Our quality laboratory checks cigarettes, filter rods and heated-tobacco sticks by hand, one at a time, and operators disagree.
We need a circumference and roundness tester that stands on its own trolley and works through a batch alone.

1. Samples: 55 to 150 mm long, 15.5 to 28.5 mm in circumference. These are our product sizes and are fixed.
2. Nothing may touch or press the section being measured. Diameter within ±0.005 mm, with at least 100 readings round the sample.
3. The measured section can be set anywhere from 50 to 105 mm from one end.
4. The tester takes 50 samples of any size in one filling, measures 15 a minute and collects them.
5. An operator changes the sample size within 10 minutes, with hand keys and no realignment.
6. The operator stands to load samples, 1.1 to 1.4 m above the floor.
7. Floor space is at most 1,100 × 800 mm, doors shut and everything else in any position. Mass is under 80 kg, so that one person can roll it.
8. It stows 15 kg of sample boxes and paper.
9. It runs from our 220 V, 50 Hz mains and our 5 to 8 bar air line, which ends in 8 mm tube.
10. The room is at 10 to 35 °C, with tobacco dust. Daily cleaning needs no tools, and dust stays away from mains parts.
11. We need 20 a year, at a works cost of 9,000 euros each or less. The maker is a small instrument shop that machines and works sheet metal. It has 2,000 euros for tooling and one fitter for assembly.

---

**What the samples demand**

The circumferences mean diameters of 4.93 to 9.07 mm. The samples are soft, so a tape or jaws would change what they measure. I use the shadow of a light beam instead.

Two fixed beams at right angles would be quick, but they give two diameters, not 100, and double the optics. The cost aim settles on one beam, with the rod turned in front of it. Fifteen a minute leaves 4 s for each rod, including its fall, one turn and its release.

**Let the rod fall through the machine**

A rod measured lying down has to be pushed endways into its holder and out again. A standing rod loads and leaves by its own weight. So the hopper is on top, the gauge below it and the bin under the deck. The hopper's rim comes at 1,250 mm and the beam at 884 mm.

The cabinet has three rooms, one behind the other. The front one holds the rod's way, the middle one drives and valves, and the rear one everything on mains, behind a 3 mm bulkhead. The screen stands on an arm at the right, clear of the hopper.

**One rod at a time**

A 50 mm drum with a single flute turns under the heap. A roller running 1.3 times as fast (sheaves of 26 and 20 mm) sweeps back all the other rods. The flute is 0.5 mm wider than the largest rod of its size, and that rod stands 0.3 mm out of the drum, so a second finds no room.

The 0.42 N m motor drives through 16 and 40 teeth: 0.42 × 40/16 = 1.05 N m at standstill, of which I count on 0.6 N m in motion. The rod drops onto a 35° ramp, where it slides if friction stays below tan 35° = 0.7. A curved funnel then tips it upright.

**Holding it without touching the section**

The rod stands in a hollow spindle, in a holder that ends 3 mm below the beam. Four 1.5 mm ports draw it against the bore. At 0.6 bar below the room they pull with 4 × 1.77 mm² × 0.06 N/mm² = 0.4 N, far more than a rod of a gram or so weighs.

One 9.3 mm bore for all sizes would be cheaper. But a 4.93 mm rod could lean 4.4 mm over 38 mm in it, and a leaning rod shows an oval section: 4.93 × (4.4/38)²/2 = 0.033 mm too large. That is over six times the tolerance.

So there are six holders, each 0.2 mm over its largest rod. The worst gap is then 1.0 mm over about 37 mm, and the error 0.002 mm even if suction fails to straighten the rod. Each holder has a matching flute strip. The five spare pairs sit in a rack behind the hopper.

The spindle is ground 303 stainless steel in two 6803 bearings. A wave washer squeezed from 1.6 to 1.0 mm preloads them: 0.6 × 37 N/mm = 22 N. Between the bearings, a ring with two lip seals leads the suction into the turning spindle.

**Reading the shadow**

An eight-sided mirror at 3,000 rpm gives 3,000/60 × 8 = 400 scans a second. The spindle turns once a second, so each rod gets 400 readings. Behind the 35 mm lens the spot moves at 2 × 314 rad/s × 35 mm = 22 m/s, so 0.001 mm lasts 45 ns. The gauge board must time edges that finely.

Such timing drifts with temperature and mirror speed. Between batches a small motor therefore swings two steel standards, 5 and 9 mm in diameter, onto the rod's axis in turn, to reset gain and offset. A wall with a flush window keeps dust from laser and mirrors.

Laser, lenses and detector stand with the spindle on one 20 mm aluminium bench, and the turning mirror hangs from the drawer front behind it. Changing a holder moves none of them. The bench is dowelled to a drawer that runs out 150 mm for service.

**Choosing the section and letting go**

The rod's lower end rests on an acetal pad. A lead screw sets the pad 47 to 119 mm below the beam, with fixed stops 1.5 mm beyond each end.

To release the rod, an air cylinder draws the pad back 20 mm. The pad's edge is then 12 mm from the axis, clear of a rod of 4.6 mm radius. At 4 bar its two 10 mm pistons with 6 mm rods pull 2 × 50 mm² × 0.4 N/mm² = 40 N.

The rod falls into a bin whose cradle is let down 33° for a batch. With the floor's own 12° that makes a 45° slide, which carries rods clear of the exit.

**Made twenty at a time**

One mould would use up the tooling budget, so none of our own parts is moulded or cast.

- The trolley is 40 mm aluminium profile, sawn and joined with 30 slot connectors. A welded frame would need a jig and straightening.
- Panels and guards are laser-cut sheet, mostly 1.5 mm, bent at an inside radius equal to the thickness. Bin, drum guard, curved guide and floor liner are bright stainless steel 304.
- Bench, hopper walls, funnel and mounts are milled from 6061. The funnel's curve is open to the front for the cutter, and a flat lid shuts it.
- Spindle, holders and shafts are turned from 303, which cuts freely.
- The door is a flat 5 mm acrylic pane.

Castors, slides, motors, belts, bearings, optics, air parts, power supply, printer and panel computer are bought.

**Order of assembly**

1. Slide rails and shelf down the legs, then screw in the castors.
2. Build base plate, posts and bin cradle, and bolt them to the trolley.
3. Build the gauge on its bench, fix that and the turning mirror to the drawer front, align the beam, and slide the drawer in.
4. Fit the bulkhead with its electrics, then the top plate with the funnel.
5. Hang the door, and set the hopper, built aside, on its four pins.
6. Add arm and computer, connect the wiring, and close rear and sides.

**Check against the brief**

1. Sizes: to be tested. All fit, as the length plate sets 56 to 151 mm and the largest holder passes 9.3 mm, but soft rods must also fall freely with 0.2 mm of play.
2. No contact at the section: met while it is measured, as the holder ends 3 mm below the beam and the drop tube 10 mm above it. Readings: met, 400. Accuracy of ±0.005 mm: to be tested.
3. Section: met, 47 to 119 mm.
4. Filling: met. The hopper's section of about 6,400 mm² holds some 75 of the thickest rods (6,400/9.1²). Rate, and collecting 50 of the largest, are to be tested.
5. Size change: three screws and two thumbscrews, as the length plate stands over the flute strip and must move too. The time is to be tested.
6. Loading height: met, 1,250 mm.
7. Floor space: met. It is 850 × 600 mm as parked, and about 930 × 690 mm with screen and castors at their worst. Mass: estimated at 68 kg, to be weighed.
8. Stowage: met for load. The shelf sags about 0.9 mm under 150 N at its middle. Room for the boxes isn't shown, as I still have to ask the buyer for their sizes.
9. Supplies: met for air, with a filter regulator behind the 8 mm fitting that brings 5 to 8 bar down to 4. The 230 V power supply suits the mains, but its 6.5 A are little above the estimated 1.5 + 4.5 = 6 A, so the current at full load has to be measured.
10. Cleaning without tools: missed at the ramp under the drum, which is screwed shut, and behind it, where dust falls through the 1.2 mm gap between drum and hopper floor and the screwed-on rack shuts the hatch. It is met elsewhere, by door, thumbscrew, knob and pull-out bin. The front plate and the part of the curved guide before the ramp must come off by hand instead, with a switch that stops the drum when the plate is off. So must the rack, with a switch of its own. The curve that stays round the drum then needs its own fixing, and the rod counter's lead another way out. Dust at mains parts: to be tested. The bulkhead keeps out most of what the rods shed, but the fan draws room air in, and the 1.2 mm slots of its screen alone would let fine dust through. So a fine fibre mat, 5 mm thick, lies over them under a cover that snaps off by hand. The slots reach 28 mm from the fan's axis and the mat 28.5 mm, so that no air is drawn in beside it. How much fine dust still gets in, also by the open air outlet while the fan stands still, has to be tested, and so has whether enough air passes through a dusty mat to cool the power supply at 35 °C. Accuracy from 10 to 35 °C: to be tested.
11. Cost: not costed. One beam, bought units and the absence of moulds serve it, but parts and hours must be priced before release. The hours must also show whether one fitter can assemble 20 a year.

Weak spots, all still open:

- The open hopper and the exit slot have no cover or interlock, and there is no emergency stop. Opening the door does cut power to drives and valves. A lid with a switch on the hopper and an emergency stop button must cut it too, though topping up then halts the measuring as well as the feed. Their places, and their way into the circuit of the door's relay, have to be worked out. The exit needs a guard that comes off by hand for cleaning, with a switch that cuts the power as well. It has to be worked out so that fingers can't reach the stop pad, 150 mm rods still slide clear and the bin still pulls out.
- If the operator forgets to lower the cradle, rods stand in the exit. A switch on the cradle must keep the feed off until it is down.
- The lowered bin comes within about 65 mm of the shelf, so tall boxes must stand beside it. If the buyer's don't fit there, the shelf must go lower.

The model below doesn't yet have the ramp's loose front, the hand-released rack, the cradle's switch, the hopper's lid, the emergency stop button and the exit's guard, and all of them hold up its release.

design.py (build123d, millimetres) builds the pieces and their assembly, and ends with product, the parts list, where each made piece names the folder of its shop programs. Its other words: bodies: what moves as one, the first standing still; joins: how the copies of a body hold; joints: a tree, each at 0 in the pose drawn; stops: copies that meet at the end of a range; couples: gears, screws, belts and cables; cables: drawn only; order: each copy with the way it comes from, and how far; show: about six seconds of the product at work; carries: the load of its use; yearly: how many are made in a year; spec: the ratings, loads, sizes and flows of such a product; drives: what moves each axis; tools: tool points with their payload; unit: two parts of one bought reducer or screw; harnesses: wires and cables with their ends, holds and runs, cut to length; tolerances: datums, sizes and fits that matter, by piece. Part 1 of 9:

FILE: design.py
"""Circumference and roundness tester for cigarettes and filter rods, on its trolley."""
import math

from build123d import *


RIGHT, LEFT, BACK, FRONT, UP, DOWN = (1, 0, 0), (-1, 0, 0), (0, 1, 0), (0, -1, 0), (0, 0, 1), (0, 0, -1)
SIDES = (-1, 1)
CUT = Mode.SUBTRACT
SHEET = 1.5  # panels and guards; also their inside bend radius

# Screws
CAP, BUTTON, CSK, GRUB = "ISO4762", "ISO7380", "ISO10642", "ISO4026"
SCREW_NAMES = {CAP: "Cap screw", BUTTON: "Button screw", CSK: "Countersunk screw", GRUB: "Set screw"}
PITCH = {2.5: 0.45, 3: 0.5, 4: 0.7, 5: 0.8, 6: 1, 8: 1.25, 10: 1.5}
CLEARANCE = {2.5: 2.9, 3: 3.4, 4: 4.5, 5: 5.5, 6: 6.6, 8: 9}
TAP_DRILL = {2.5: 2.05, 3: 2.5, 4: 3.3, 5: 4.2, 6: 5, 8: 6.8, 10: 8.5}
CAP_HEAD = {2.5: 4.5, 3: 5.5, 4: 7, 5: 8.5, 6: 10, 8: 13}
CAP_KEY = {2.5: 2, 3: 2.5, 4: 3, 5: 4, 6: 5, 8: 6}
LOW_KEY = {3: 2, 4: 2.5, 5: 3, 6: 4, 8: 5}
NUT_SIZES = {3: (5.5, 2.4), 4: (7, 3.2), 5: (8, 2.7), 6: (10, 5.2), 8: (13, 4), 14: (17, 4), 20: (24, 4)}  # across flats, height
PIN, PIN_SEAT, PIN_HOLE = 4, 3.98, 4.1  # ISO 2338 m6, the reamed hole it is pressed into, and the hole it slips into
HINGE_PIN, HINGE_PIN_SEAT, HINGE_PIN_HOLE, STOP_PIN, STOP_PIN_SEAT = (6, 35), 5.98, 6.1, (5, 16), 4.98  # ISO 8734 m6, hardened
DOWEL_POSITION = 0.05  # zone for the seats of the bench's and the column's dowels
BEARING_GRIP, JOURNAL_GRIP = 0.01, 0.005  # on the diameter: N7 round a ball bearing, k6 in it
UNIT_PLAY, GLUE_GAP = 0.02, 0.1  # seats of bought units that a set screw holds, and glued seats
WASHER, TOOTHED_WASHER = (4.3, 9, 0.8), (4.3, 8, 0.5)  # M4: ISO 7089, and DIN 6798 A pressed flat
WASHER_M6, WIDE_WASHER_M3 = (6.4, 12, 1.6), (3.2, 9, 0.8)  # ISO 7089 and ISO 7093
STUD_FLANGE, STUD_FLANGE_T, STUD_HOLE, RING_LUG_T = 1.5, 1, 8, 0.8  # ISO 13918 PT: its flange is so much wider than its thread; the hole passes that of M6
ROOF_STUD, SHELF_STUD, EARTH_STUD, ROOF_EARTH_STUD = (6, 30), (6, 12), (4, 12), (6, 16)  # thread and length
CLINCH_HOLE, CLINCH_SHANK, CLINCH_D, CLINCH_H = 5.4, 1.4, 7.9, 2  # self-clinching nut M4
CSK_HEAD, BUTTON_HEAD, BUTTON_HIGH = 2.24, 1.9, 0.55  # in thread diameters
SENSOR_M5, SENSOR_M8 = (5, 42), (8, 30)  # barrel and its length
THUMBSCREW, THUMBSCREW_HOLE = (4, 12, 16, 10, 10), (4, 12, 14)  # thread, length, head, collar, height; its hole, tapped and drilled
G14, G14_PITCH, G18, G18_PITCH = 13.16, 1.337, 9.73, 0.907  # ISO 228 pipe threads
FITTING_M5, FITTING_G14 = (5, 4, 10, 17, 4), (G14, 8, 17, 21, 8)  # thread, stud, across flats, height, tube
ELBOW_M5, ELBOW_G18, ELBOW_G14 = (5, 4, 8, 12, 18, 4), (G18, 6, 13, 14, 20, 6), (G14, 8, 17, 14, 20, 6)  # thread, stud, across flats, height, reach, tube

# Profile 40, slot I8
PROFILE, CORE = 40, 6.8
HALF = PROFILE / 2
SLOT_MOUTH, SLOT_LIP, SLOT_WIDE, SLOT_SIDE, SLOT_FLOOR = 8.2, 4.5, 20, 6.5, 12.25
NUT_NECK, NUT_WIDE, NUT_LONG, NUT_TOP, NUT_BOTTOM = 7.8, 13.5, 20, 3.3, 10.9
JOINER_ARM, JOINER_DEEP, JOINER_SCREW = 30, 9.5, 20

# Trolley
WIDTH, DEPTH, STAND_H = 560, 520, 740
LEG_X, LEG_Y = WIDTH / 2 - HALF, DEPTH / 2 - HALF
INNER_X, INNER_Y = LEG_X - HALF, LEG_Y - HALF
CASTOR_H, CASTOR_TRAIL, CASTOR_HOOD = 105, 25, 46
CASTOR_STEM, CASTOR_STEM_L = 10, 25
WHEEL_D, WHEEL_W, WHEEL_RIM, WHEEL_AXLE = 75, 32, 62, 8
SHELF_Z, SHELF_T = 384, 4
LOW_RAIL_Z, SHELF_RAIL_Z, TOP_RAIL_Z = CASTOR_H + HALF, SHELF_Z - HALF, STAND_H - HALF
DECK_SCREW_Y = 100
ANGLE_T, ANGLE_W, ANGLE_LEG = 2, 20, 30  # under the shelf

# Cabinet
CABINET_H, DECK_T = 330, 6
FLOOR, TOP = STAND_H + DECK_T, STAND_H + CABINET_H
CEILING = TOP - DECK_T
ROOM_H, MID_Z = CEILING - FLOOR, (CEILING + FLOOR) / 2
SEAM = 0.5
WALL_Y, WALL_T, WALL_HALF, WALL_SEAM_Z = -50, 8, 236, 956  # face of the drawer and of the fascia over it
WALL_BACK = WALL_Y + WALL_T
UPRIGHT_X, UPRIGHT_YS = 258, (WALL_Y + HALF, 145)  # rear pair
BAY_X = UPRIGHT_X - HALF
HANDLE_Z, HANDLE_L, HANDLE_H, HANDLE_RIM, HANDLE_DEEP = 971, 130, 46, 5, 16
NOTCH_FLOOR, NOTCH_ZS = WIDTH / 2 - HANDLE_DEEP - SEAM - UPRIGHT_X, [HANDLE_Z - FLOOR + j * HANDLE_H / 2 for j in SIDES]
PANEL_SCREW_ZS = (MID_Z - 128, MID_Z + 128)
CLEAT_T, CLEAT_W, CLEAT_HEEL, ROOF_STUD_IN = 16, 20, 8, 20
BULKHEAD_Y, BULKHEAD_T, BULKHEAD_HALF = UPRIGHT_YS[1] + HALF, 3, 276
GEAR_Y = BULKHEAD_Y + BULKHEAD_T
BUSHING_HOLE, DECK_BUSHING_HOLE = 20, 16  # for cables
REAR_SPLIT_Z = 846
SOCKET_Z = (FLOOR + REAR_SPLIT_Z) / 2
LINER_FRONT, LINER_T, LINER_SCREW_X, LINER_SCREW_Y = -215, 1, 225, -208
WALL_GAP, BULKHEAD_SCREW_Z, REAR_SCREW_IN = 4, 95, 30
DOOR_CABLE_X, HOPPER_CABLE_X, HOPPER_CABLE_YS, CABLE_NOTCH = 215, -100, (-114, -28), (24, 12)
RETURN = 10  # of the panels' stiffening flanges
SIDE_LINER_H, SIDE_LINER_FLANGE, SIDE_LINER_NOTCH, SIDE_LINER_SCREW_Z = ROOM_H - SEAM, 30, (24, 45), 90  # its notches pass the cleats
LINER_FOOT_Y, LINER_FOOT_W, LINER_FOOT_L, LINER_FOOT_SCREW, LINER_RELIEF = -75, 24, 24, 16, 7
GLAND, GLAND_PITCH, GLAND_BORE, GLAND_H = 12, 1.5, 6, 16
TWIN_GLAND, TWIN_GLAND_ZS, TWIN_GLAND_WAYS = 20, (-9, 19), {"Computer data": (3.5, 4), "Printer": (-3.5, 4.8)}  # in the bulkhead; each cable's height and diameter
AIR_UNION, UNION_L, UNION_HIGH, UNION_REACH, THREAD_PLAY = 14, 16, 10, 22, 0.4  # takes the air through the bulkhead
VENTS, VENT_L, VENT_W, VENT_PITCH, VENT_Y, GRILLE_YS = 24, 50, 4, 14, 55, range(-21, 22, 7)  # air outlet and fan grille
MAINS_CUT_OUT, REGULATOR_AT = (27.5, 47.5), (180, -13)  # the filter regulator hangs outside, and drains behind the trolley
LACING_XS, LACING_Z, LACING_W, LACING_H, LACING_FOOT = (-140, 86), 898, 14, 36, 17
LACING_X, LACING_WINDOWS = sum(LACING_XS) / 2, 18

# Bin under the base: y from the rod's axis. For a batch its cradle is let down, and the rods slide clear of the exit at 45 degrees
BIN_T, BIN_HALF, BIN_FRONT, BIN_L, BIN_SHALLOW, BIN_SLOPE, BIN_PULL, BIN_HANG, BIN_TRAVEL = 1, 90, -30, 335, 24, 12, 14, 43, 150
BIN_LIP, BIN_LIP_YS, CRADLE_DROP = 10, (-20, 240), 33
RUNNER_W, RUNNER_H, RUNNER_REAR, RUNNER_GAP, RUNNER_PIVOT = 20, 34, 266, 1, 9
RUNNER_HOLES = [(5, BIN_LIP_YS[1] + 2), (14, RUNNER_REAR - 8)]
RUNNER_GROOVE, RUNNER_GROOVE_DEEP, RUNNER_MOUTH, RUNNER_BEVEL, RUNNER_LEAD_IN = 4, BIN_LIP, 16, 4, 20
RUNNER_Z = STAND_H - BIN_HANG + RUNNER_GROOVE / 2
CRADLE_Z = RUNNER_Z - RUNNER_PIVOT
RUNNER_NOSE = (STAND_H - CRADLE_Z - (RUNNER_PIVOT + RUNNER_H / 2) * math.cos(math.radians(CRADLE_DROP))) / math.sin(math.radians(CRADLE_DROP))  # let down, it bears on the base
HANGER_T, HANGER_L, HANGER_H, HANGER_GRIP, HANGER_SCREW_Y, CROSSBAR_W, CROSSBAR_T, POT_MAGNET = 16, 40, 58, 35, 12, 32, 4, (16, 20)
PLUNGER, PLUNGER_L, PLUNGER_BALL, PLUNGER_OUT, PLUNGER_Y = 5, 14, 3, 0.5, 200  # its ball, 0.9 out when free, presses on the side of the bin

# Door
PANE_T, PANE_LEFT, PANE_RIGHT, PANE_H = 5, -238, 234, ROOM_H - 2
PULL_X, PULL_W, PULL_T = -230, 16, 10
HINGE_X, HINGE_Y, KNUCKLE, KNUCKLE_R, LUG_H, LUG_T, HINGE_PIN_IN = 241, -266.5, 12, 6, 44, 5, 16
LUG_ROOM = 0.5  # to floor and ceiling: the lugs slide in the post's slot, to set the door's height and end play
LEAF_HALF = ROOM_H / 2 - LUG_ROOM - LUG_H - WASHER_M6[2] - 0.1
DOOR_SCREW_X, DOOR_SCREW_PITCH, DOOR_OPEN = 221, 147, 100
LEAF_SLOT_Z, LEAF_SLOT, BLADE_W, BLADE_T, CUSHION_T = 974, (22, 10), 24, 6.5, 0.5
PANE_HOLE, PANE_BUSH, PANE_BUSH_BORE, PANE_BUSH_FLANGE, PANE_BUSH_T = 7.5, 7, 5.2, 12, 1.5
PRINTER_X, PRINTER_Z, PRINTER_W, PRINTER_H, PRINTER_RIM, PRINTER_DEEP = 132, 991, 110, 64, 3.5, 50
PRINTER_R = 8  # corners of its body and of the cut-out, so that the pane does not crack there
CATCH_W, CATCH_D, CATCH_H, MAGNET_D, MAGNET_T, MAGNET_PITCH = 16, 25, 120, 10, 3, 100
PULL_LIP, PULL_SCREW_ZS, STRIKE_W, STRIKE_H = 3, (-140, -75, 75, 140), PULL_W - 2, PANE_H - 16
LUG_TAIL, LUG_SCREW_Z, CATCH_SCREW_Z, CLAMP_W, CLAMP_SCREW_X = 10, 11, 28, 40, 30

# The rod's way: it stands on this axis while it is measured
AXIS_Y, BEAM_Z, SLIT = -90, 884, 11
STOP_NEAR, STOP_FAR, STOP_SET = 47, 119, 60  # from the beam to the rod's lower end
STOP_Z = BEAM_Z - STOP_SET
EXIT_W, EXIT_YS, FLOOR_SLOT_W, FLOOR_SLOT_YS = 14, (-24, 30), 18, (-24, 34)  # in the chute, and under it
ROD_SIZES, ROD_SET = (5.6, 6.4, 7.2, 7.9, 8.5, 9.1), 7.9  # from 4.9 up, the largest rod for each flute strip and suction holder, and for the pair that is fitted
SPARE_SIZES = [size for size in ROD_SIZES if size != ROD_SET]

# Hopper: y and z from the drum's axis
HOPPER_X, DRUM_Z, HOPPER_HALF, CHEEK_T = -75, 1162, 77, 8
HOPPER_OUT = HOPPER_HALF + CHEEK_T
CHEEK_YS, CHEEK_ZS, CHEEK_R = (-60, 92), (TOP - DRUM_Z, 87), 10
DRUM_D, DRUM_BORE, DRUM_HALF, JOURNAL = 50, 10, HOPPER_HALF - 1, 8
FLUTE_PLAY, FLUTE_PROUD = 0.5, 0.3  # beside the largest rod, and how far it stands out of the drum: a second rod finds no room
STRIP_SLOT, STRIP_PLAY, STRIP_FOOT, STRIP_TOP, STRIP_SCREW_Z = 12, 0.1, 11.5, 24.2, 50
FEED_FLOAT = 0.5  # the left bearings locate both shafts; the right ones slide in their cheek
DRUM_SHAFT, DRUM_RELIEF, DRUM_FLAT_L, FLAT_END = DRUM_BORE - 0.05, 30, 12, -HOPPER_OUT - 1
ROLLER_AT, ROLLER_D, RING_BORE, RING_FREE, RING_CORD, RINGS, RING_PITCH = (-24, 31.5), 22, 20, 19, 4, 5, 33
FRONT_WALL = [(-56, 85), (-56, 59), (-28, 46.5), (-18, 46.5), (-18, 49), (-50, 64), (-50, 85)]
FLOOR_LIP, FLOOR_SLOPE, FLOOR_T, FLOOR_BEVEL = (17, 20), 22, 6, 30  # the hopper's floor
REAR_WALL_YS, APRON_YS, TIE_YS, TIE_ZS = (84, 90), (-44, -38), (-52, -36), (-28, -15)
GUARD = [(-56, 29), (-56, 15), (TIE_YS[1], -12), (TIE_YS[1], -27)]
COUNTER_X, COUNTER_W, COUNTER_WINDOW, SIGHT_SLOT, SIGHT_SLOT_Z = 7, 8, 22, (17, 6), 23
COUNTER_EYE = 6
GUIDE_R, GUIDE_FROM, GUIDE_TO = DRUM_D / 2 + 0.5, 25, 120  # degrees from the outlet
RAMP_TOP, RAMP_START, RAMP_ANGLE, RAMP_BACK = -27, -34, 35, 10
HOPPER_PIN_IN, HOPPER_PIN_HOLE, HOPPER_LOCK_Z, BEARING_RELIEF = 10, 20, 15, 13
HOPPER_LOCK_HOLE = (4, 13, 15)  # thread, tapped and drilled on past the pin
LENGTH_SET, LENGTH_MIN, LENGTH_MAX, LENGTH_T, LENGTH_Z, TENON_L, TENON_H = 121, 56, 151, 3, 66, 12, 6
LENGTH_BLADE = [(-48.5, 80), (-48.5, 65), (-16, 50), (-8, 36), (-8, 26.5), (8, 26.5), (17, 22), (84, 49), (84, 80)]
SLIDER_L, SLIDER_T, SLIDER_H, TENON_T, LENGTH_SCREW_X = 14, 9, 22, 4, 7
DRIVE_COVER_YS, DRIVE_COVER_DEEP, DRIVE_COVER_ROOT, DRIVE_COVER_CROWN = (-49, 85), 27, (-41, 78), (-10, 49)
DRIVE_COVER_BEVEL = 4
DRIVE_ROOM_YS, DRIVE_ROOM_R, DRIVE_ROOM_STEPS = (-41, 82), 6.5, [(DRIVE_COVER_DEEP - 2.5, 0), (17.5, 7), (5, 16)]  # depth, and drop under the crown
FEED_BELT_X, SHEAVE_X, SHEAVE_W, DRUM_SHEAVE, ROLLER_SHEAVE, CORD = -97, -89, 6, 26, 20, 3
HATCH_XS, HATCH_ZS, HATCH_R = (-58, 32), (-85, -31), 6  # in the hopper's back, to reach the motor's plug
RACK_HALF, RACK_Z, RACK_REAR, RACK_RIM, RACK_SCREW_X, RACK_SCREW_Z = HOPPER_HALF - SEAM, -24, 184, 12, 70, -40
RACK_HOLDER_Y, RACK_HOLDER_PITCH, RACK_HOLE, RACK_STRIP_Y, RACK_STRIP_PITCH = 106, 28, 15.2, 125, 12.5

# Funnel under the hopper: x from the rod's axis, z from the ceiling
FUNNEL_XS, FUNNEL_H, FUNNEL_BACK, FUNNEL_LID_T = (-57, 10), 89, 24, 5
SPOUT_X, SPOUT_Z, SPOUT_R = -15, -104, 9  # the spout stands the rod upright before it meets the inlet; the drawer passes under it
FUNNEL_CURVE = [(FUNNEL_XS[0], -4), (-25, -47), (-9, SPOUT_Z)]  # a rod of 9.1 x 150 tips upright over it by its own weight
PILLAR_X, PILLAR_ZS, PILLAR_L = -47, (-24, -81), 60
PILLAR, PILLAR_HOLE = (4, PILLAR_L, 11), (4.2, 8)  # thread, length, stud; the hole in the funnel in which the stud's end locates the lid
HOOD_XS, HOOD_H, HOOD_NOTCH = (-59, 12), 90, 6
HOOD_Y = -SLIT / 2 - FUNNEL_LID_T - PILLAR_L - SHEET
DROP_SENSOR_Z, LIGHT_TRAP, LIGHT_TRAP_MOUTH, LID_SCREW_AT = -72, 10, 14, (-28, -76)

# Measuring head: y from the rod's axis
HEAD_BACK = WALL_Y - AXIS_Y
COVER_HALF, COVER_FRONT, COVER_ZS = 87, -40, (763.5, 897)
COLUMN_HALF, COLUMN_FRONT, COLUMN_FOOT, COLUMN_UNDER, COLUMN_SEAM, COLUMN_TOP = 14, -62, 839, 895, 922, 949
TUBE_SEAT, TUBE_BORE, TUBE_MOUTH, TUBE_L, TUBE_PILOT = 13, 10.5, 11.7, COLUMN_SEAM - COLUMN_UNDER + 1, 4
TUBE_D = TUBE_SEAT - GLUE_GAP
INLET_MOUTH, INLET_BORE, INLET_THROAT = 22, 11, 6
COLUMN_PIN_ZS, COLUMN_PIN_HOLE, COLUMN_SCREW_Y = (902, 915), (HINGE_PIN[0] + 0.03, 28), 28
CHUTE_ZS, CHUTE_POST_T, KNOB_Z, KNOB_D, BOSS_T, BOSS_ZS = (748, 763), 12, 797, 36, 12, (770, 836)
CHUTE_SILL, CHUTE_POST_OVER, KNOB_THREAD = 4, 12, 6
PAD_ROOM, PAD_ROOM_R, PAD_ROOM_Z = 18, 4, 12  # in the chute, for the stop at its lowest
NEEDLE_X, NEEDLE_KNOB = -54, (10, 21, 40)  # throttles the ejector's clean air, and so sets the suction: its knob's diameter, foot and top
NEEDLE_BLOCK_W, NEEDLE_BLOCK_H, NEEDLE_BLOCK_L, PORT_DEEP = 30, 12, 60, 6
MANIFOLD, INLINE, AIR_BLOCK_H, VALVE_PITCH, VACUUM_SWITCH = (64, 50), (44, 18), 20, 20, (10, 22)
DUST_FILTER_X, DUST_FILTER_Z = -180, 900  # on the drawer's face, where its bowl is seen and unscrewed
BENCH_HALF, BENCH_FRONT, BENCH_T, BENCH_Z = 84, -37, 20, 873
BEAM_H = BEAM_Z - BENCH_Z
BENCH_DOWEL_X, BENCH_DOWEL_FIT, BENCH_DOWEL_DEEP, VACUUM_Y, VACUUM_WAY, VACUUM_PORT = 16, PIN + 0.02, 10, -26, 2.5, (5, PORT_DEEP, BENCH_T / 2 + 4)
VACUUM_PLUG_DEEP, LEAD_NOTCH_X, LEAD_NOTCH = -BENCH_FRONT - 14.5, 72, (24, 13)
SPINDLE_D, SPINDLE_BORE, SPINDLE_COLLAR, SPINDLE_NOSE, SPINDLE_TAIL, SPINDLE_END = 17, 12, 19.5, 6, 34, 15
SPINDLE_JOURNAL = SPINDLE_D - 0.01  # a sliding fit, so that the wave washer can shift the bearings' inner rings
SPINDLE_BEARING, FEED_BEARING = (17, 19.9, 26, 5), (8, 10.6, 16, 5)  # 6803 and 688: bore, inner ring, outside, width
FEED_SEATS = {-1: (FEED_BEARING[2] - BEARING_GRIP, FEED_BEARING[3]), 1: (FEED_BEARING[2] + UNIT_PLAY, FEED_BEARING[3] + FEED_FLOAT)}  # diameter and depth in each cheek
SEAL_D, SEAL_T, LOCKNUT_D, LOCKNUT_T, SENSOR_BLOCK_T, SENSOR_BLOCK_W, SENSOR_BLOCK_H = 23, 3, 24, 4, 10, 24, 19
BENCH_LIP, BENCH_LIP_BORE, WAVE_WASHER = 1, 23, (17.2, 19.8, 0.3)  # the washer is 1.6 high when free; as high as the lip, it preloads the bearings with 22 N
LANTERN_D, LANTERN_L, LANTERN_GROOVE = SPINDLE_BEARING[2], BENCH_T - BENCH_LIP - 2 * SPINDLE_BEARING[3], (25, 3)
VACUUM_Z = (BENCH_LIP - BENCH_T) / 2
SEAL_LEAD_IN, SEAL_LEAD_IN_Z, SPINDLE_MOUTH = 16.4, 0.8 - BENCH_T, 15
SPINDLE_BELT_Z = BENCH_Z - BENCH_T - 5
SPINDLE_FLAT, SPINDLE_FLAT_ZS, SPINDLE_PORT = SPINDLE_END / 2 - 0.5, [SPINDLE_BELT_Z - BENCH_Z + 2 * j for j in SIDES], 2
GRIND_RELIEF, GRIND_RELIEF_ZS = SPINDLE_D - 0.4, (-0.9, 0)  # the wheel runs out under the spindle's collar
SPINDLE_RELIEF, SPINDLE_RELIEF_ZS = 13.7, (4.5 - SPINDLE_TAIL, 6.5 - SPINDLE_TAIL)  # behind the locknut's thread
HOLDER_FLAT, HOLDER_FLAT_ZS, HOLDER_PORT, HOLDER_PORT_ZS, HOLDER_MOUTH = SPINDLE_BORE / 2 - 0.5, (-24, 2), 1.5, [-1 - 6.5 * k for k in range(4)], 15.5
HOLDER_FLANGE, HOLDER_KEY, HOLDER_KEY_ZS = 2, SPINDLE_BORE / 2 - 0.3, (1, 4.2)  # a flat for its set screw
HOLDER_PLAY, HOLDER_NECK = 0.2, SPINDLE_MOUTH - 0.25  # round the largest rod; under the flange
LENS_D, LENS_EDGE, LENS_STOP, WINDOW_T = 18, 1.8, 16, 1
COLLIMATOR, RECEIVER = (35, 1.78), (30, 1.517)  # focal length and index of the glass
COLLIMATOR_X = -COLLIMATOR[0] - WINDOW_T / 3  # its crown: the rod stands in one focus, and the polygon's facet in the other
SCANNER_WALL_X, SCANNER_WALL_SCREW_Y = -34.5, 25
MOUNT_T, MOUNT_HALF, MOUNT_FOOT, MOUNT_SCREW_YS = 8, 12, 5, (-17, -27)
MOUNT_TOE, MOUNT_ROOT, LASER_MOUNT_HALF, LASER_MOUNT_OVER, LASER_SCREW_YS = 5, 2.2, 7, 9, (12, 19)
RECEIVER_X, DETECTOR_X, LASER_X, LASER_D, LASER_L = 50, 74, -70, 8, 14
SCANNER_X, SCANNER_Y, SCANNER_W, SCANNER_L, SCANNER_ZS = -50.5, 21, 31, 50, (897.5, 929)
SCAN_MOTOR_D, SCAN_MOTOR_L, POLYGON_AF, MIRROR_SIZE, MIRROR_T, MIRROR_STEM, MIRROR_STEM_L = 22, 24, 20, 10, 2, 6, 8
SCAN_LEAD_ROOM, SCAN_LEAD_HOLE, SCAN_LEAD_Z, DETECTOR_BORE = (16, SCAN_MOTOR_L + 5), 5, SCAN_MOTOR_L + 2, 10
SCAN_SHAFT, SCAN_SLOT, POLYGON_T, POLYGON_BORE, MIRROR_HUB_D, MIRROR_HUB_L = 3, 6, 5, 6, 12, 8
FACET_OFF = POLYGON_AF / 2 * math.cos(math.radians(45))
FOLD_X, LASER_Y = SCANNER_X - FACET_OFF, SCANNER_Y - FACET_OFF
REFERENCE_AT, REFERENCE_STEP, REFERENCE_DS, REFERENCE_SEAT = (38, 23), 21.6, (5, 9), 6
REFERENCE_R = math.hypot(*REFERENCE_AT)
REFERENCE_AIM = 180 + math.degrees(math.atan2(REFERENCE_AT[1], REFERENCE_AT[0]))
ARM_Z, ARM_T, ARM_HUB, ARM_HUB_D, STANDARD_L, STANDARD_SHANK, STANDARD_ROOT = BEAM_Z + 5, 4, 14, 12, 7.5, 3, 0.6

# Height stop
LIFT_RAIL_X, LIFT_RAIL_L, LIFT_BLOCK_L, LIFT_BLOCK_H = 38, 110, 28.9, 10  # miniature rail 9
LIFT_X, LIFT_Y, LIFT_MOTOR_Z, LEAD_D, LEAD, LEAD_L = 62, -17, 910, 8, 2, 150
CARRIAGE_XS, CARRIAGE_SIZE, CARRIAGE_RISE, CARRIAGE_BORE = (27, 75), 30, 22, 10.5
LIFT_RAIL_Z = BEAM_Z - (STOP_NEAR + STOP_FAR) / 2 + CARRIAGE_RISE
OVERTRAVEL, LEAD_NUT_OVER = 1.5, 6.5  # beyond each end of the working range; height of the nut's flange with its screws' heads
LIFT_RANGE = [STOP_SET - STOP_FAR - OVERTRAVEL, STOP_SET - STOP_NEAR + OVERTRAVEL]
CARRIAGE_LOW, CARRIAGE_HIGH = (STOP_Z + CARRIAGE_RISE + lift + j * CARRIAGE_SIZE / 2 for j, lift in zip(SIDES, LIFT_RANGE))
LIFT_STOP_BORE, LOWER_STOP, UPPER_STOP = LEAD_D + 1, (18, 14, 0.05, 7), (24, 22.2, 0.2, 6)  # diameter; the seat that it is pressed into, how tightly and how far
GATE_W, GATE_H, GATE_L, GATE_Y, GATE_STROKE, GATE_HEAD, GATE_PLATE_T = 42, 17, 66, -6, 20, 8, 4
GATE_Z = STOP_Z + CARRIAGE_RISE - CARRIAGE_SIZE / 2 - GATE_PLATE_T - GATE_H / 2
FINGER_Y = GATE_Y - GATE_STROKE - 1 - GATE_HEAD
GATE_PLATE_BACK, GATE_PLATE_CORNER, GATE_SCREW_YS, FINGER_HEAD, FINGER_HEAD_H, FINGER_SCREW_X = 50, 20, (10, 40), 32, 11, 11
SPEED_KNOB = (7, 23, 28)  # of the cylinder's speed controls: diameter, foot and top
FINGER_W, FINGER_T, PAD_D, PAD_T, PAD_STEM, STOP_SLOT = 9, 5, 10, 4, 4, 12
PAD_CAP, PAD_CAP_T = 16, 1.5  # wide enough for a slim rod that leans in the holder
PAD_GRIP, PAD_BARB, PAD_BARB_L, PAD_BARB_ROOM = 0.05, 4.25, 1.5, 6  # a ring on the stem springs out in a recess under the finger

# Motors and belts
NEMA17 = dict(side=42.3, length=40, pitch=31, chamfer=4.5, thread=3, deep=4.5)
NEMA11 = dict(side=28, length=32, pitch=23, chamfer=2, thread=2.5, deep=2.5, encoder=10)
MOTOR_PILOT, MOTOR_SHAFT, MOTOR_FLAT, PULLEY_OUT = 22, 5, 2, 20
BELT_PITCH, BELT_W, BELT_BACK, BELT_LAND = 2, 6, 0.376, 0.254  # GT2
BELT_TOOTH = [(0.216, 0.706), (0.481, 0.471), (0.62, 0)]
MOTOR_TEETH, DRUM_TEETH, SPINDLE_TEETH, FEED_BELT_TEETH, SPINDLE_BELT_TEETH = 16, 40, 48, 90, 110
PULLEY_FACE, PULLEY_HUB_L, PULLEY_SCREW_Z, DRUM_PULLEY_HUB, MOTOR_PULLEY_HUB = 7, 7, -8, 16, 13
SPINDLE_BRACKET_T, LIFT_BRACKET_T, BRACKET_FLANGE = 6, 8, 5
SPINDLE_BRACKET_HALF, SPINDLE_BRACKET_L, SPINDLE_BRACKET_H, SPINDLE_BELT_TAKE_UP, FEED_BELT_TAKE_UP = 24, 54, 24, 6, 2
LIFT_BRACKET_HALF, LIFT_BRACKET_H, LIFT_FLANGE_END = 23, 27, -4
BELT_WINDOW, BELT_WINDOW_OVER = 34, 5

# Drawer
SLIDE_Z, SLIDE_H, SLIDE_T, SLIDE_L, DRAWER_TRAVEL = 775, 27, 12.7, 200, 150
TRAY_Z, TRAY_T, TRAY_HALF, SIDE_T, SIDE_H = 757, 8, BAY_X - SLIDE_T, 10, 35
SIDE_X = TRAY_HALF - SIDE_T / 2
TRAY_BAY_XS, TRAY_BAY_L, TRAY_BAY_R, TRAY_SCREW_YS, RAIL_SCREW_YS = (-62, 46), 114, 8, (25, 100, 175), (40, 115)
LATCH_X, LATCH_Z, LATCH_BALL, LATCH_BALL_Z = 197, 805, 35, 21
LATCH_BOSS, LATCH_FLANGE_T, LATCH_STUD, LATCH_STUD_ZS = 16, 3, 8, (5.5, 19.5)
LATCH_SQUARE, PAWL_REACH, PAWL_W, PAWL_LEAD_IN, PAWL_ZS = 5.5, 48, 16, 1.5, (SLOT_MOUTH / 2 - HALF - 4, SLOT_MOUTH / 2 - HALF)
GAUGE_BOARD, CONTROL_BOARD, BOARD_T, BOARD_EDGE, BOARD_LIFT = (140, 72), (160, 100), 1.6, 5, 10
STANDOFF, BOARD_HOLE = (3, BOARD_LIFT, 5), 3.2
DETECTOR_BOARD_XS, DETECTOR_BOARD_W, DETECTOR_HOLE, DETECTOR_SCREW_X = (-32, 30), 20, 2.7, 8.5
CABLE_POST_W, CABLE_POST_H, CABLE_POST_FOOT, TIE_WINDOW, TIE_PITCH = 56, 104, 18, 6, 12
TIE_ROW_Z = CABLE_POST_H - 14  # between its two rows of windows

# Computer and its arm
POST_X, POST_Y, POST_FLANGE, POST_FLANGE_H, POST_D, POST_H, SPIGOT_D, SPIGOT_H = 200, 130, 60, 16, 42, 52, 20, 33
POST_BORE, POST_WINDOW_W, POST_WINDOW_R, POST_WINDOW_ZS = 24, 14, 4, (10, 42)  # the computer's cables come up inside it
SPIGOT_PLAY, POST_SCREW_PITCH = 0.06, 28
ARM_POCKET, ARM_POCKET_AT, ARM_POCKET_WEB = (130, 28), (80, 96), 10  # and run on in the arm's rear pocket
SCREEN_ARM_W, SCREEN_REACH, SCREEN_RISE, KNUCKLE_H, ARM_WEB = 40, 159, 158, 46, 6
ARM_EDGE, ARM_SLOPE, ARM_WELL, ARM_WELL_TOP, STOP_GROOVE_DEEP = 8, 43, 25, 76, 6
ARM_HEEL, ARM_CREST, ARM_CREST_R = 2, 28, 20
ARM_RIDGE = math.degrees(math.atan2(SCREEN_RISE + SCREEN_ARM_W / 2 - KNUCKLE_H, SCREEN_REACH - ARM_CREST + SCREEN_ARM_W / 2))
ARM_PLUG, ARM_PLUG_ZS = ARM_WELL - 0.2, (45.5, KNUCKLE_H + SCREEN_ARM_W / 2 * math.tan(math.radians(ARM_RIDGE)))
PLUG_RING, PLUG_GROOVE, PLUG_GROOVE_ZS, PLUG_ROOM, PLUG_ROOM_TOP, PRY_HOLE = (21.5, 2), 21.7, (47.5, 50), 14, 53.5, 4
WELL_MOUTH, WELL_LEAD_IN, WELL_LEAD_IN_ZS, PLUG_HEAD = 26.5, 25.9, (50, 51.5), 26.3  # the plug's head rests on a ledge; under it a taper leads the O-ring in
FRICTION_T, TILT_LUG_T, STOP_PIN_R, STOP_PIN_IN = 1, 20, 16, 10
PIVOT_WASHER, DISC_D, DISC_BORE, DISC_T, DISC_SET = (8.4, 24, 2), 16, 8.2, 0.8, 0.9  # DIN 2093: free 1.2, 825 N each as set
STOP_GROOVE, DISCS = STOP_PIN[0] + 0.2, 2  # nested, they hold 6.5 N m at the tilt, against 3.8 from the computer's weight, and 5.5 N m at the swivel
DISC_ZS = [FRICTION_T + PIVOT_WASHER[2] + k * DISC_T for k in range(DISCS)]
PIVOT_STACK = DISC_ZS[-1] + DISC_SET
SWIVEL_RANGE, TILT_RANGE = (-45, 45), (-15, 10)
COMPUTER_W, COMPUTER_H, BEZEL_T, SCREEN_W, SCREEN_H, SCREEN_LEAN = 392, 316, 18, 306, 240, 4
COMPUTER_T, TILT_OFFSET, VESA, VESA_T = 50, 50, 100, 6  # VESA 100
GLASS_ZS, GLASS_LAP, GLASS_ROOM = (COMPUTER_T - 5, COMPUTER_T - 2), 8, 1.5  # bonded behind the bezel
PORT_BOX_XS, PORT_BOX_YS, PORT_BOX_T, PORT_XS = (0, 80), (-120, -90), 8, (16, 52)  # on its back: 24 V and RS-232

# Plugs of the boards, J1 onward, each with its nets from pin 1
DC, RUN, AUX, SENSE = ("+24V", "GND"), ("+24V_RUN", "GND"), ("+24V_AUX", "GND"), ("+24V_SENSE", "GND")
DRAWER_PLUGS = {"Drawer power": (*RUN, "FE"), "Drawer link": (*AUX, "LINK_A", "LINK_B")}
DETECTOR_PLUGS = {"Detector": ("+3V3", "GND", "LIGHT")}
PLUGS = {
    "Control board": {
        "24 V to board": DC, **DRAWER_PLUGS, "Driver 1": (*RUN, "+5V", "STEP1", "DIR1", "FREE"), "Fan": SENSE,
        "Computer data": ("PC_TX", "PC_RX", "GND"), "Printer": (*AUX, "PRINT_TX", "PRINT_BUSY"),
        "Pressure switch": (*SENSE, "AIR"), "Door interlock": (*SENSE, "DOOR"), "Drop sensor": (*SENSE, "DROP"), "Rod counter": (*SENSE, "COUNT"),
        "USB": ("+5V_USB", "USB_N", "USB_P", "GND"), "Network": ("LAN_TXP", "LAN_TXN", "LAN_RXP", "LAN_RXN"), "Serial": ("COM_TX", "COM_RX", "GND")},
    "Gauge board": {
        **DRAWER_PLUGS, **{f"Driver {k}": (*RUN, "+5V", f"STEP{k}", f"DIR{k}", "FREE") for k in (2, 3, 4)},
        "Valves": tuple(net for k in (1, 2) for net in ("+24V_OUT", f"VALVE{k}")), "Scanner": ("+24V_OUT", "GND"), "Laser": ("+5V", "LASER"),
        "Spindle home": (*SENSE, "SPINDLE_HOME"), "Lift home": (*SENSE, "LIFT_HOME"), "Reed switches": (SENSE[0], "STOP_IN", SENSE[0], "STOP_OUT"),
        "Encoder": ("+5V", "GND", "ENC_A", "ENC_B", "ENC_Z"), **DETECTOR_PLUGS, "Vacuum switch": (*SENSE, "VACUUM")},
    "Detector board": DETECTOR_PLUGS,
}


def span(half):
    return -half, half


def along(point, way, x_dir=None):
    """A place at point, with its z axis along way."""
    return Location(Plane(origin=point, x_dir=x_dir, z_dir=way))


def row(way, points, frame=Pos()):
    return [frame * along(point, way) for point in points]


def grid(x, y, z=0):
    return [(i * x / 2, j * y / 2, z) for i in SIDES for j in SIDES]


def board_holes(size):
    return [Pos(i * (size[0] / 2 - BOARD_EDGE), j * (size[1] / 2 - BOARD_EDGE)) for i in (-1, 0, 1) for j in SIDES]


def polar(radius, degrees):
    return radius * math.cos(math.radians(degrees)), radius * math.sin(math.radians(degrees))


def sag(lens, radius):
    """How far the curved face of a plano-convex lens falls from its crown at that radius."""
    curve = lens[0] * (lens[1] - 1)
    return curve - math.sqrt(curve**2 - radius**2)


class BeltDrive:
    """A toothed belt round a large pulley at the origin of frame and a motor pulley on its x axis."""

    def __init__(self, frame, large, teeth):
        self.frame, self.teeth = frame, teeth
        self.r1, self.r2 = (n * BELT_PITCH / math.tau for n in (large, MOTOR_TEETH))
        self.lean = 0
        for _ in range(8):
            self.run = (teeth * BELT_PITCH - math.pi * (self.r1 + self.r2)) / 2 - self.lean * (self.r1 - self.r2)
            self.lean = math.atan2(self.r1 - self.r2, self.run)
        self.centres = self.run / math.cos(self.lean)
        start = math.pi / 2 - self.lean
        self.large = frame * Rot(0, 0, math.degrees(start + BELT_PITCH / 2 / self.r1) % (360 / large))
        turn = math.degrees(start + (self.run - BELT_PITCH / 2) / self.r2) % (360 / MOTOR_TEETH)
        self.small = frame * Pos(self.centres, 0, 0) * Rot(0, 0, turn) * Rot(180, 0, 0)
        self.shaft = self.small * Pos(0, 0, -PULLEY_OUT)

    def point(self, s, h):
        """The point s along the pitch line and h outside it."""
        wrap, start = self.r2 * (math.pi - 2 * self.lean), math.pi / 2 - self.lean
        if s < self.run:
            x, r, angle, on = 0, self.r1, start, s
        elif s < self.run + wrap:
            x, r, angle, on = self.centres, self.r2, start - (s - self.run) / self.r2, 0
        elif s < 2 * self.run + wrap:
            x, r, angle, on = self.centres, self.r2, -start, s - self.run - wrap
        else:
            x, r, angle, on = 0, self.r1, -start - (s - 2 * self.run - wrap) / self.r1, 0
        return x + (r + h) * math.cos(angle) + on * math.sin(angle), (r + h) * math.sin(angle) - on * math.cos(angle)


class Screws:
    """Like screws that do one job. grip: from under the head to where the thread starts; sunk: depth of the counterbore."""

    by_name = {}

    def __init__(self, kind, d, length, grip, places, sunk=0):
        self.kind, self.d, self.length, self.grip, self.places, self.sunk = kind, d, length, grip, places, sunk
        self.name = f"{SCREW_NAMES[kind]} M{d}x{length}"
        earlier = Screws.by_name.setdefault(self.name, [])
        first = sum(len(screws.places) for screws in earlier) + 1
        self.copies = [f"{self.name}-{first + k}" for k in range(len(places))]
        self.tapped = math.ceil(2 * (length - grip + 1.5 * PITCH[d])) / 2
        self.drilled = self.tapped + (0 if kind == GRUB else math.ceil(6 * PITCH[d]) / 2)
        self.nuts = [place * along((0, 0, -grip), DOWN, RIGHT) for place in places]
        earlier.append(self)


# Places and screws: trolley
CORNERS = [Pos(i * LEG_X, j * LEG_Y, 0) * Rot(0, 0, 90 * k) for k, (i, j) in enumerate([(1, 1), (-1, 1), (-1, -1), (1, -1)])]
AT_CASTORS = [Pos(corner.position) * Pos(0, 0, CASTOR_H) for corner in CORNERS]
WHEEL_AXIS = along((0, CASTOR_TRAIL, WHEEL_D / 2 - CASTOR_H), RIGHT)
AT_WHEELS = [at * WHEEL_AXIS for at in AT_CASTORS]
AT_CROSS_RAILS = [Pos(0, j * LEG_Y, z) * Rot(0, 0, 90 + 90 * j) for z, j in [(LOW_RAIL_Z, 1), (SHELF_RAIL_Z, -1), (SHELF_RAIL_Z, 1), (TOP_RAIL_Z, -1), (TOP_RAIL_Z, 1)]]
AT_SIDE_RAILS = [Pos(i * LEG_X, 0, z) * Rot(0, 0, 90 * i) for z in (LOW_RAIL_Z, SHELF_RAIL_Z, TOP_RAIL_Z) for i in SIDES]
RAILS = [(f"Cross rail-{k + 1}", at, INNER_X) for k, at in enumerate(AT_CROSS_RAILS)] + [(f"Side rail-{k + 1}", at, INNER_Y) for k, at in enumerate(AT_SIDE_RAILS)]
RAIL_FACES = {LOW_RAIL_Z: [1], SHELF_RAIL_Z: SIDES, TOP_RAIL_Z: [-1]}  # the shelf's rails brace the stand, with a connector over and under each end
RAIL_JOINERS = [(name, at * along((end * half, 0, j * HALF), (0, 0, -j), (-end, 0, 0))) for name, at, half in RAILS for end in SIDES for j in RAIL_FACES[round(at.position.Z)]]
AT_JOINERS = [at for _, at in RAIL_JOINERS]
JOINER_SCREWS = Screws(GRUB, 6, 10, -2, [at * place for at in AT_JOINERS for place in (along((JOINER_SCREW, 0, SLOT_FLOOR - 10), DOWN), along((10 - SLOT_FLOOR, 0, -JOINER_SCREW), RIGHT))])
DECK_NUTS = [along(point, UP, RIGHT) for point in grid(2 * LEG_X, 2 * DECK_SCREW_Y, STAND_H)]
SHELF_NUTS = [along((i * INNER_X, j * DECK_SCREW_Y, SHELF_RAIL_Z), (-i, 0, 0), UP) for i in SIDES for j in SIDES]
AT_SHELF_STUDS = [nut * along((HALF, 0, HALF), LEFT) for nut in SHELF_NUTS]


def into_slot(kind, length, through, nuts, sunk=0):
    """M5 screws through a piece of that thickness into slot nuts."""
    return Screws(kind, 5, length, through + NUT_TOP, [nut * Pos(0, 0, through) for nut in nuts], sunk)


AT_SHELF = Pos(0, 0, SHELF_Z)
SHELF_SCREWS = into_slot(BUTTON, 12, ANGLE_T, SHELF_NUTS)
DECK_SCREWS = into_slot(CAP, 16, DECK_T, DECK_NUTS)

# Places and screws: cabinet
AT_BASE, AT_TOP, AT_LINER = Pos(0, 0, STAND_H), Pos(0, 0, CEILING), Pos(0, AXIS_Y, FLOOR)
AT_UPRIGHTS = [Pos(i * UPRIGHT_X, y, FLOOR) for y in UPRIGHT_YS for i in SIDES]
POST_FOOT_SCREWS = Screws(CSK, 8, 20, DECK_T, row(DOWN, [(at.position.X, at.position.Y, STAND_H) for at in CORNERS + AT_UPRIGHTS]))
SIDE_CLEATS, ROOF_CLEATS = ([along((i * LEG_X, j * INNER_Y, z), (0, -j, 0), (i, 0, 0)) for i in SIDES for j in SIDES for z in zs] for zs in (PANEL_SCREW_ZS, [CEILING - CLEAT_W / 2]))
AT_ROOF_STUDS = row(DOWN, grid(2 * (LEG_X - ROOF_STUD_IN), 2 * INNER_Y - CLEAT_T, CEILING))
AT_STUD_WASHERS = [at * Pos(0, 0, grip) for ats, grip in ((AT_SHELF_STUDS, ANGLE_T), (AT_ROOF_STUDS, CLEAT_W)) for at in ats]
SOCKET_CLEATS, REAR_CLEATS = ([along((i * INNER_X, LEG_Y, z), (-i, 0, 0), BACK) for i in SIDES for z in zs]
                              for zs in ((SOCKET_Z - REAR_SCREW_IN, SOCKET_Z + REAR_SCREW_IN), (REAR_SPLIT_Z + REAR_SCREW_IN, PANEL_SCREW_ZS[1])))
FASCIA_CLEATS = [along((i * BAY_X, UPRIGHT_YS[0], z), (-i, 0, 0), FRONT) for i in SIDES for z in (WALL_SEAM_Z + 18, CEILING - 16)]
AT_CLEATS = SIDE_CLEATS + SOCKET_CLEATS + REAR_CLEATS + FASCIA_CLEATS
CLEAT_SCREWS = into_slot(CAP, 25, CLEAT_T, AT_CLEATS + ROOF_CLEATS)
SIDE_SCREWS, SOCKET_PANEL_SCREWS, REAR_SCREWS, FASCIA_SCREWS = (
    Screws(BUTTON, 4, 10, SHEET, [at * along((HALF, 0, CLEAT_T / 2), RIGHT) for at in cleats]) for cleats in (SIDE_CLEATS, SOCKET_CLEATS, REAR_CLEATS, FASCIA_CLEATS))
AT_SIDE_PANELS = [along((i * (WIDTH / 2 - SHEET), 0, MID_Z), (i, 0, 0), (0, i, 0)) for i in SIDES]
AT_HANDLES = [at * Pos(0, HANDLE_Z - MID_Z, SHEET) for at in AT_SIDE_PANELS]
AT_FASCIA = along((0, WALL_Y + SHEET, CEILING), FRONT, RIGHT)
AT_REAR_COVER = along((0, DEPTH / 2 - SHEET, (REAR_SPLIT_Z + CEILING) / 2), BACK, LEFT)
AT_SOCKET_PANEL = along((0, DEPTH / 2 - SHEET, SOCKET_Z), BACK, LEFT)
AT_BULKHEAD = along((0, BULKHEAD_Y, MID_Z), BACK, LEFT)
BULKHEAD_NUTS = [along((i * UPRIGHT_X, BULKHEAD_Y, MID_Z + j * BULKHEAD_SCREW_Z), BACK, RIGHT) for i in SIDES for j in SIDES]
BULKHEAD_SCREWS = into_slot(BUTTON, 12, BULKHEAD_T, BULKHEAD_NUTS)
LINER_SCREWS = Screws(BUTTON, 3, 6, LINER_T, row(UP, [(i * LINER_SCREW_X, LINER_SCREW_Y, FLOOR + LINER_T) for i in SIDES]))
AT_SIDE_LINERS = [along((i * INNER_X, 0, FLOOR + SIDE_LINER_H / 2), (i, 0, 0), BACK) for i in SIDES]
SIDE_LINER_NUTS = [at * along((-INNER_Y, j * SIDE_LINER_SCREW_Z, HALF), RIGHT, UP) for at in AT_SIDE_LINERS for j in SIDES]
SIDE_LINER_SCREWS = into_slot(BUTTON, 12, SHEET, SIDE_LINER_NUTS)
LINER_FOOT_SCREWS = Screws(BUTTON, 4, 6, SHEET, row(UP, [(i * (INNER_X + LINER_FOOT_SCREW), LINER_FOOT_Y, FLOOR + SHEET) for i in SIDES]))
AT_GLANDS = [Pos(141, 90, TOP), Pos(164, 105, TOP)]  # spare entries, plugged
HOPPER_CABLE_HOLES = row(UP, [(HOPPER_CABLE_X, y, TOP) for y in HOPPER_CABLE_YS])

# Places and screws: bin under the base
AT_BIN = Pos(0, AXIS_Y, STAND_H - BIN_HANG)
AT_CRADLE = along((0, AXIS_Y, CRADLE_Z), LEFT)
AT_RUNNERS = [Pos(i * (BIN_HALF + RUNNER_GAP), AXIS_Y, RUNNER_Z) * Rot(0, 90 - 90 * i, 0) for i in SIDES]
AT_HANGERS = [Pos(i * (BIN_HALF + RUNNER_GAP + RUNNER_W + SEAM), AXIS_Y, CRADLE_Z) * Rot(0, 0, 90 - 90 * i) for i in SIDES]
AT_CRADLE_PINS = [at * along((HANGER_T, 0, 0), LEFT) for at in AT_HANGERS]
AT_CROSSBAR = Pos(0, AXIS_Y + RUNNER_REAR - CROSSBAR_W / 2, RUNNER_Z + RUNNER_H / 2)
AT_POT_MAGNET = along((0, AT_CROSSBAR.position.Y, STAND_H), DOWN)
AT_PLUNGERS = [along((i * BIN_HALF, AXIS_Y + PLUNGER_Y, CRADLE_Z), (-i, 0, 0)) for i in SIDES]
RUNNER_SCREWS = Screws(CAP, 4, 40, RUNNER_H, row(DOWN, [(i * (BIN_HALF + RUNNER_GAP + x), AXIS_Y + y, RUNNER_Z - RUNNER_H / 2) for x, y in RUNNER_HOLES for i in SIDES]))
HANGER_SCREWS = Screws(CAP, 4, 40, HANGER_GRIP, [at * along((HANGER_T / 2, j * HANGER_SCREW_Y, STAND_H - CRADLE_Z - HANGER_GRIP), DOWN) for at in AT_HANGERS for j in SIDES],
                       sunk=HANGER_H - HANGER_GRIP)

# Places and screws: door
AT_PANE = along((0, PANE_T - DEPTH / 2, MID_Z), FRONT, RIGHT)
AT_PULL, AT_STRIKE = AT_PANE * Pos(PULL_X, 0, PANE_T), AT_PANE * Pos(PULL_X, 0, -SHEET)
AT_PRINTER = AT_PANE * Pos(PRINTER_X, PRINTER_Z - MID_Z, PANE_T)
AT_PRINTER_SOCKET = AT_PRINTER * along((30, -24.3, -PRINTER_DEEP), DOWN, RIGHT)
AT_LEAF = Pos(HINGE_X, HINGE_Y, MID_Z)
AT_LUGS = [AT_LEAF * Pos(0, 0, j * ((ROOM_H - LUG_H) / 2 - LUG_ROOM)) for j in SIDES]
LEAF_ENDS = [AT_LEAF * along((0, 0, j * LEAF_HALF), (0, 0, j)) for j in SIDES]
LUG_NUTS = [along((INNER_X, -LEG_Y, at.position.Z + j * LUG_SCREW_Z), LEFT, FRONT) for at in AT_LUGS for j in SIDES]
LUG_SCREWS = into_slot(CAP, 16, LUG_T, LUG_NUTS)
AT_PANE_BUSHES = row(UP, [(DOOR_SCREW_X, k * DOOR_SCREW_PITCH, PANE_T) for k in (-1, 0, 1)], AT_PANE)

DOOR_SCREWS = Screws(BUTTON, 5, 16, PANE_BUSH_T + PANE_T + CUSHION_T, [at * Pos(0, 0, PANE_BUSH_T) for at in AT_PANE_BUSHES])
PULL_SCREWS = Screws(BUTTON, 3, 12, SHEET + PANE_T, row(DOWN, [(0, z, 0) for z in PULL_SCREW_ZS], AT_STRIKE))
PRINTER_SCREWS = Screws(BUTTON, 3, 6, SHEET, row(DOWN, [(i * CLAMP_SCREW_X, 0, -PRINTER_DEEP - SHEET) for i in SIDES], AT_PRINTER))
AT_CATCH = along((CATCH_W / 2 - INNER_X, PANE_T + SHEET - DEPTH / 2, MID_Z), FRONT, RIGHT)
AT_MAGNETS = [AT_CATCH * Pos(0, j * MAGNET_PITCH / 2, -MAGNET_T) for j in SIDES]
AT_INTERLOCK = AT_CATCH * Pos(0, 0, -0.5)
CATCH_NUTS = [along((-INNER_X, -LEG_Y, MID_Z + j * CATCH_SCREW_Z), RIGHT, FRONT) for j in SIDES]
CATCH_SCREWS = into_slot(CAP, 20, CATCH_W - 5, CATCH_NUTS, sunk=5)

# Places and screws: hopper
HOPPER = Pos(HOPPER_X, AXIS_Y, DRUM_Z)
AT_CHEEKS = [HOPPER * Pos(i * HOPPER_HALF, 0, 0) for i in SIDES]
AT_DRIVE_COVER = HOPPER * Pos(-HOPPER_OUT, 0, 0)
FEED = BeltDrive(HOPPER * along((FEED_BELT_X, 0, 0), RIGHT, BACK), DRUM_TEETH, FEED_BELT_TEETH)
AT_DRUM = FEED.large * Pos(0, 0, -FEED_BELT_X)
AT_FLUTE = AT_DRUM * Rot(0, 0, 90)
AT_SPARE_HOLDERS = [HOPPER * Pos((k - 2) * RACK_HOLDER_PITCH, RACK_HOLDER_Y, RACK_Z - SPINDLE_NOSE) for k in range(len(SPARE_SIZES))]
AT_SPARE_STRIPS = [HOPPER * along((0, RACK_STRIP_Y + k * RACK_STRIP_PITCH, RACK_Z - STRIP_FOOT), RIGHT, UP) for k in range(len(SPARE_SIZES))]
AT_HOPPER_FLOOR = HOPPER * Pos(0, *FLOOR_LIP) * Rot(FLOOR_SLOPE, 0, 0)
AT_ROLLER = HOPPER * along((0, *ROLLER_AT), RIGHT, BACK)
AT_FEED_MOTOR = HOPPER * along((-HOPPER_HALF, FEED.centres, 0), LEFT, FRONT)
AT_FEED_BEARINGS = [HOPPER * along((i * HOPPER_HALF, *at), (i, 0, 0)) for i in SIDES for at in ((0, 0), ROLLER_AT)]
AT_DRUM_SHEAVE, AT_ROLLER_SHEAVE = AT_DRUM * Pos(0, 0, SHEAVE_X), AT_ROLLER * Pos(0, 0, SHEAVE_X)
AT_ROUND_BELT = HOPPER * along((SHEAVE_X, 0, 0), RIGHT, (0, *ROLLER_AT))
RING_XS = [(k - (RINGS - 1) / 2) * RING_PITCH for k in range(RINGS)]
AT_COUNTER = HOPPER * Pos(COUNTER_X, sum(TIE_YS) / 2, TIE_ZS[1])
AT_LENGTH_PLATE = HOPPER * along((HOPPER_HALF - LENGTH_SET - LENGTH_T, 0, 0), RIGHT, BACK)
AT_SLIDER = HOPPER * Pos(HOPPER_HALF - LENGTH_SET, REAR_WALL_YS[0], LENGTH_Z)
AT_THUMBSCREW = AT_SLIDER * along((LENGTH_SCREW_X, REAR_WALL_YS[1] - REAR_WALL_YS[0], 0), BACK)
SLIDER_SCREWS = Screws(CSK, 3, 10, LENGTH_T, row(LEFT, [(-LENGTH_T, -5.5, j * 6.5) for j in SIDES], AT_SLIDER))
AT_HOPPER_PINS = [HOPPER * Pos(i * (HOPPER_HALF + CHEEK_T / 2), y - j * HOPPER_PIN_IN, CHEEK_ZS[0] - DECK_T) for i in SIDES for j, y in zip(SIDES, CHEEK_YS)]


def through_cheeks(points, sides=SIDES, frame=HOPPER):
    return Screws(CSK, 3, 16, CHEEK_T, [frame * along((i * HOPPER_OUT, y, z), (i, 0, 0)) for i in sides for y, z in points])


FRONT_WALL_SCREWS = through_cheeks([(-53, 78), (-38, 54.7)])
HOPPER_FLOOR_SCREWS = through_cheeks([(y, -FLOOR_T / 2) for y in (18, 56)], frame=AT_HOPPER_FLOOR)
REAR_WALL_SCREWS = through_cheeks([(sum(REAR_WALL_YS) / 2, z) for z in (-60, 78)])
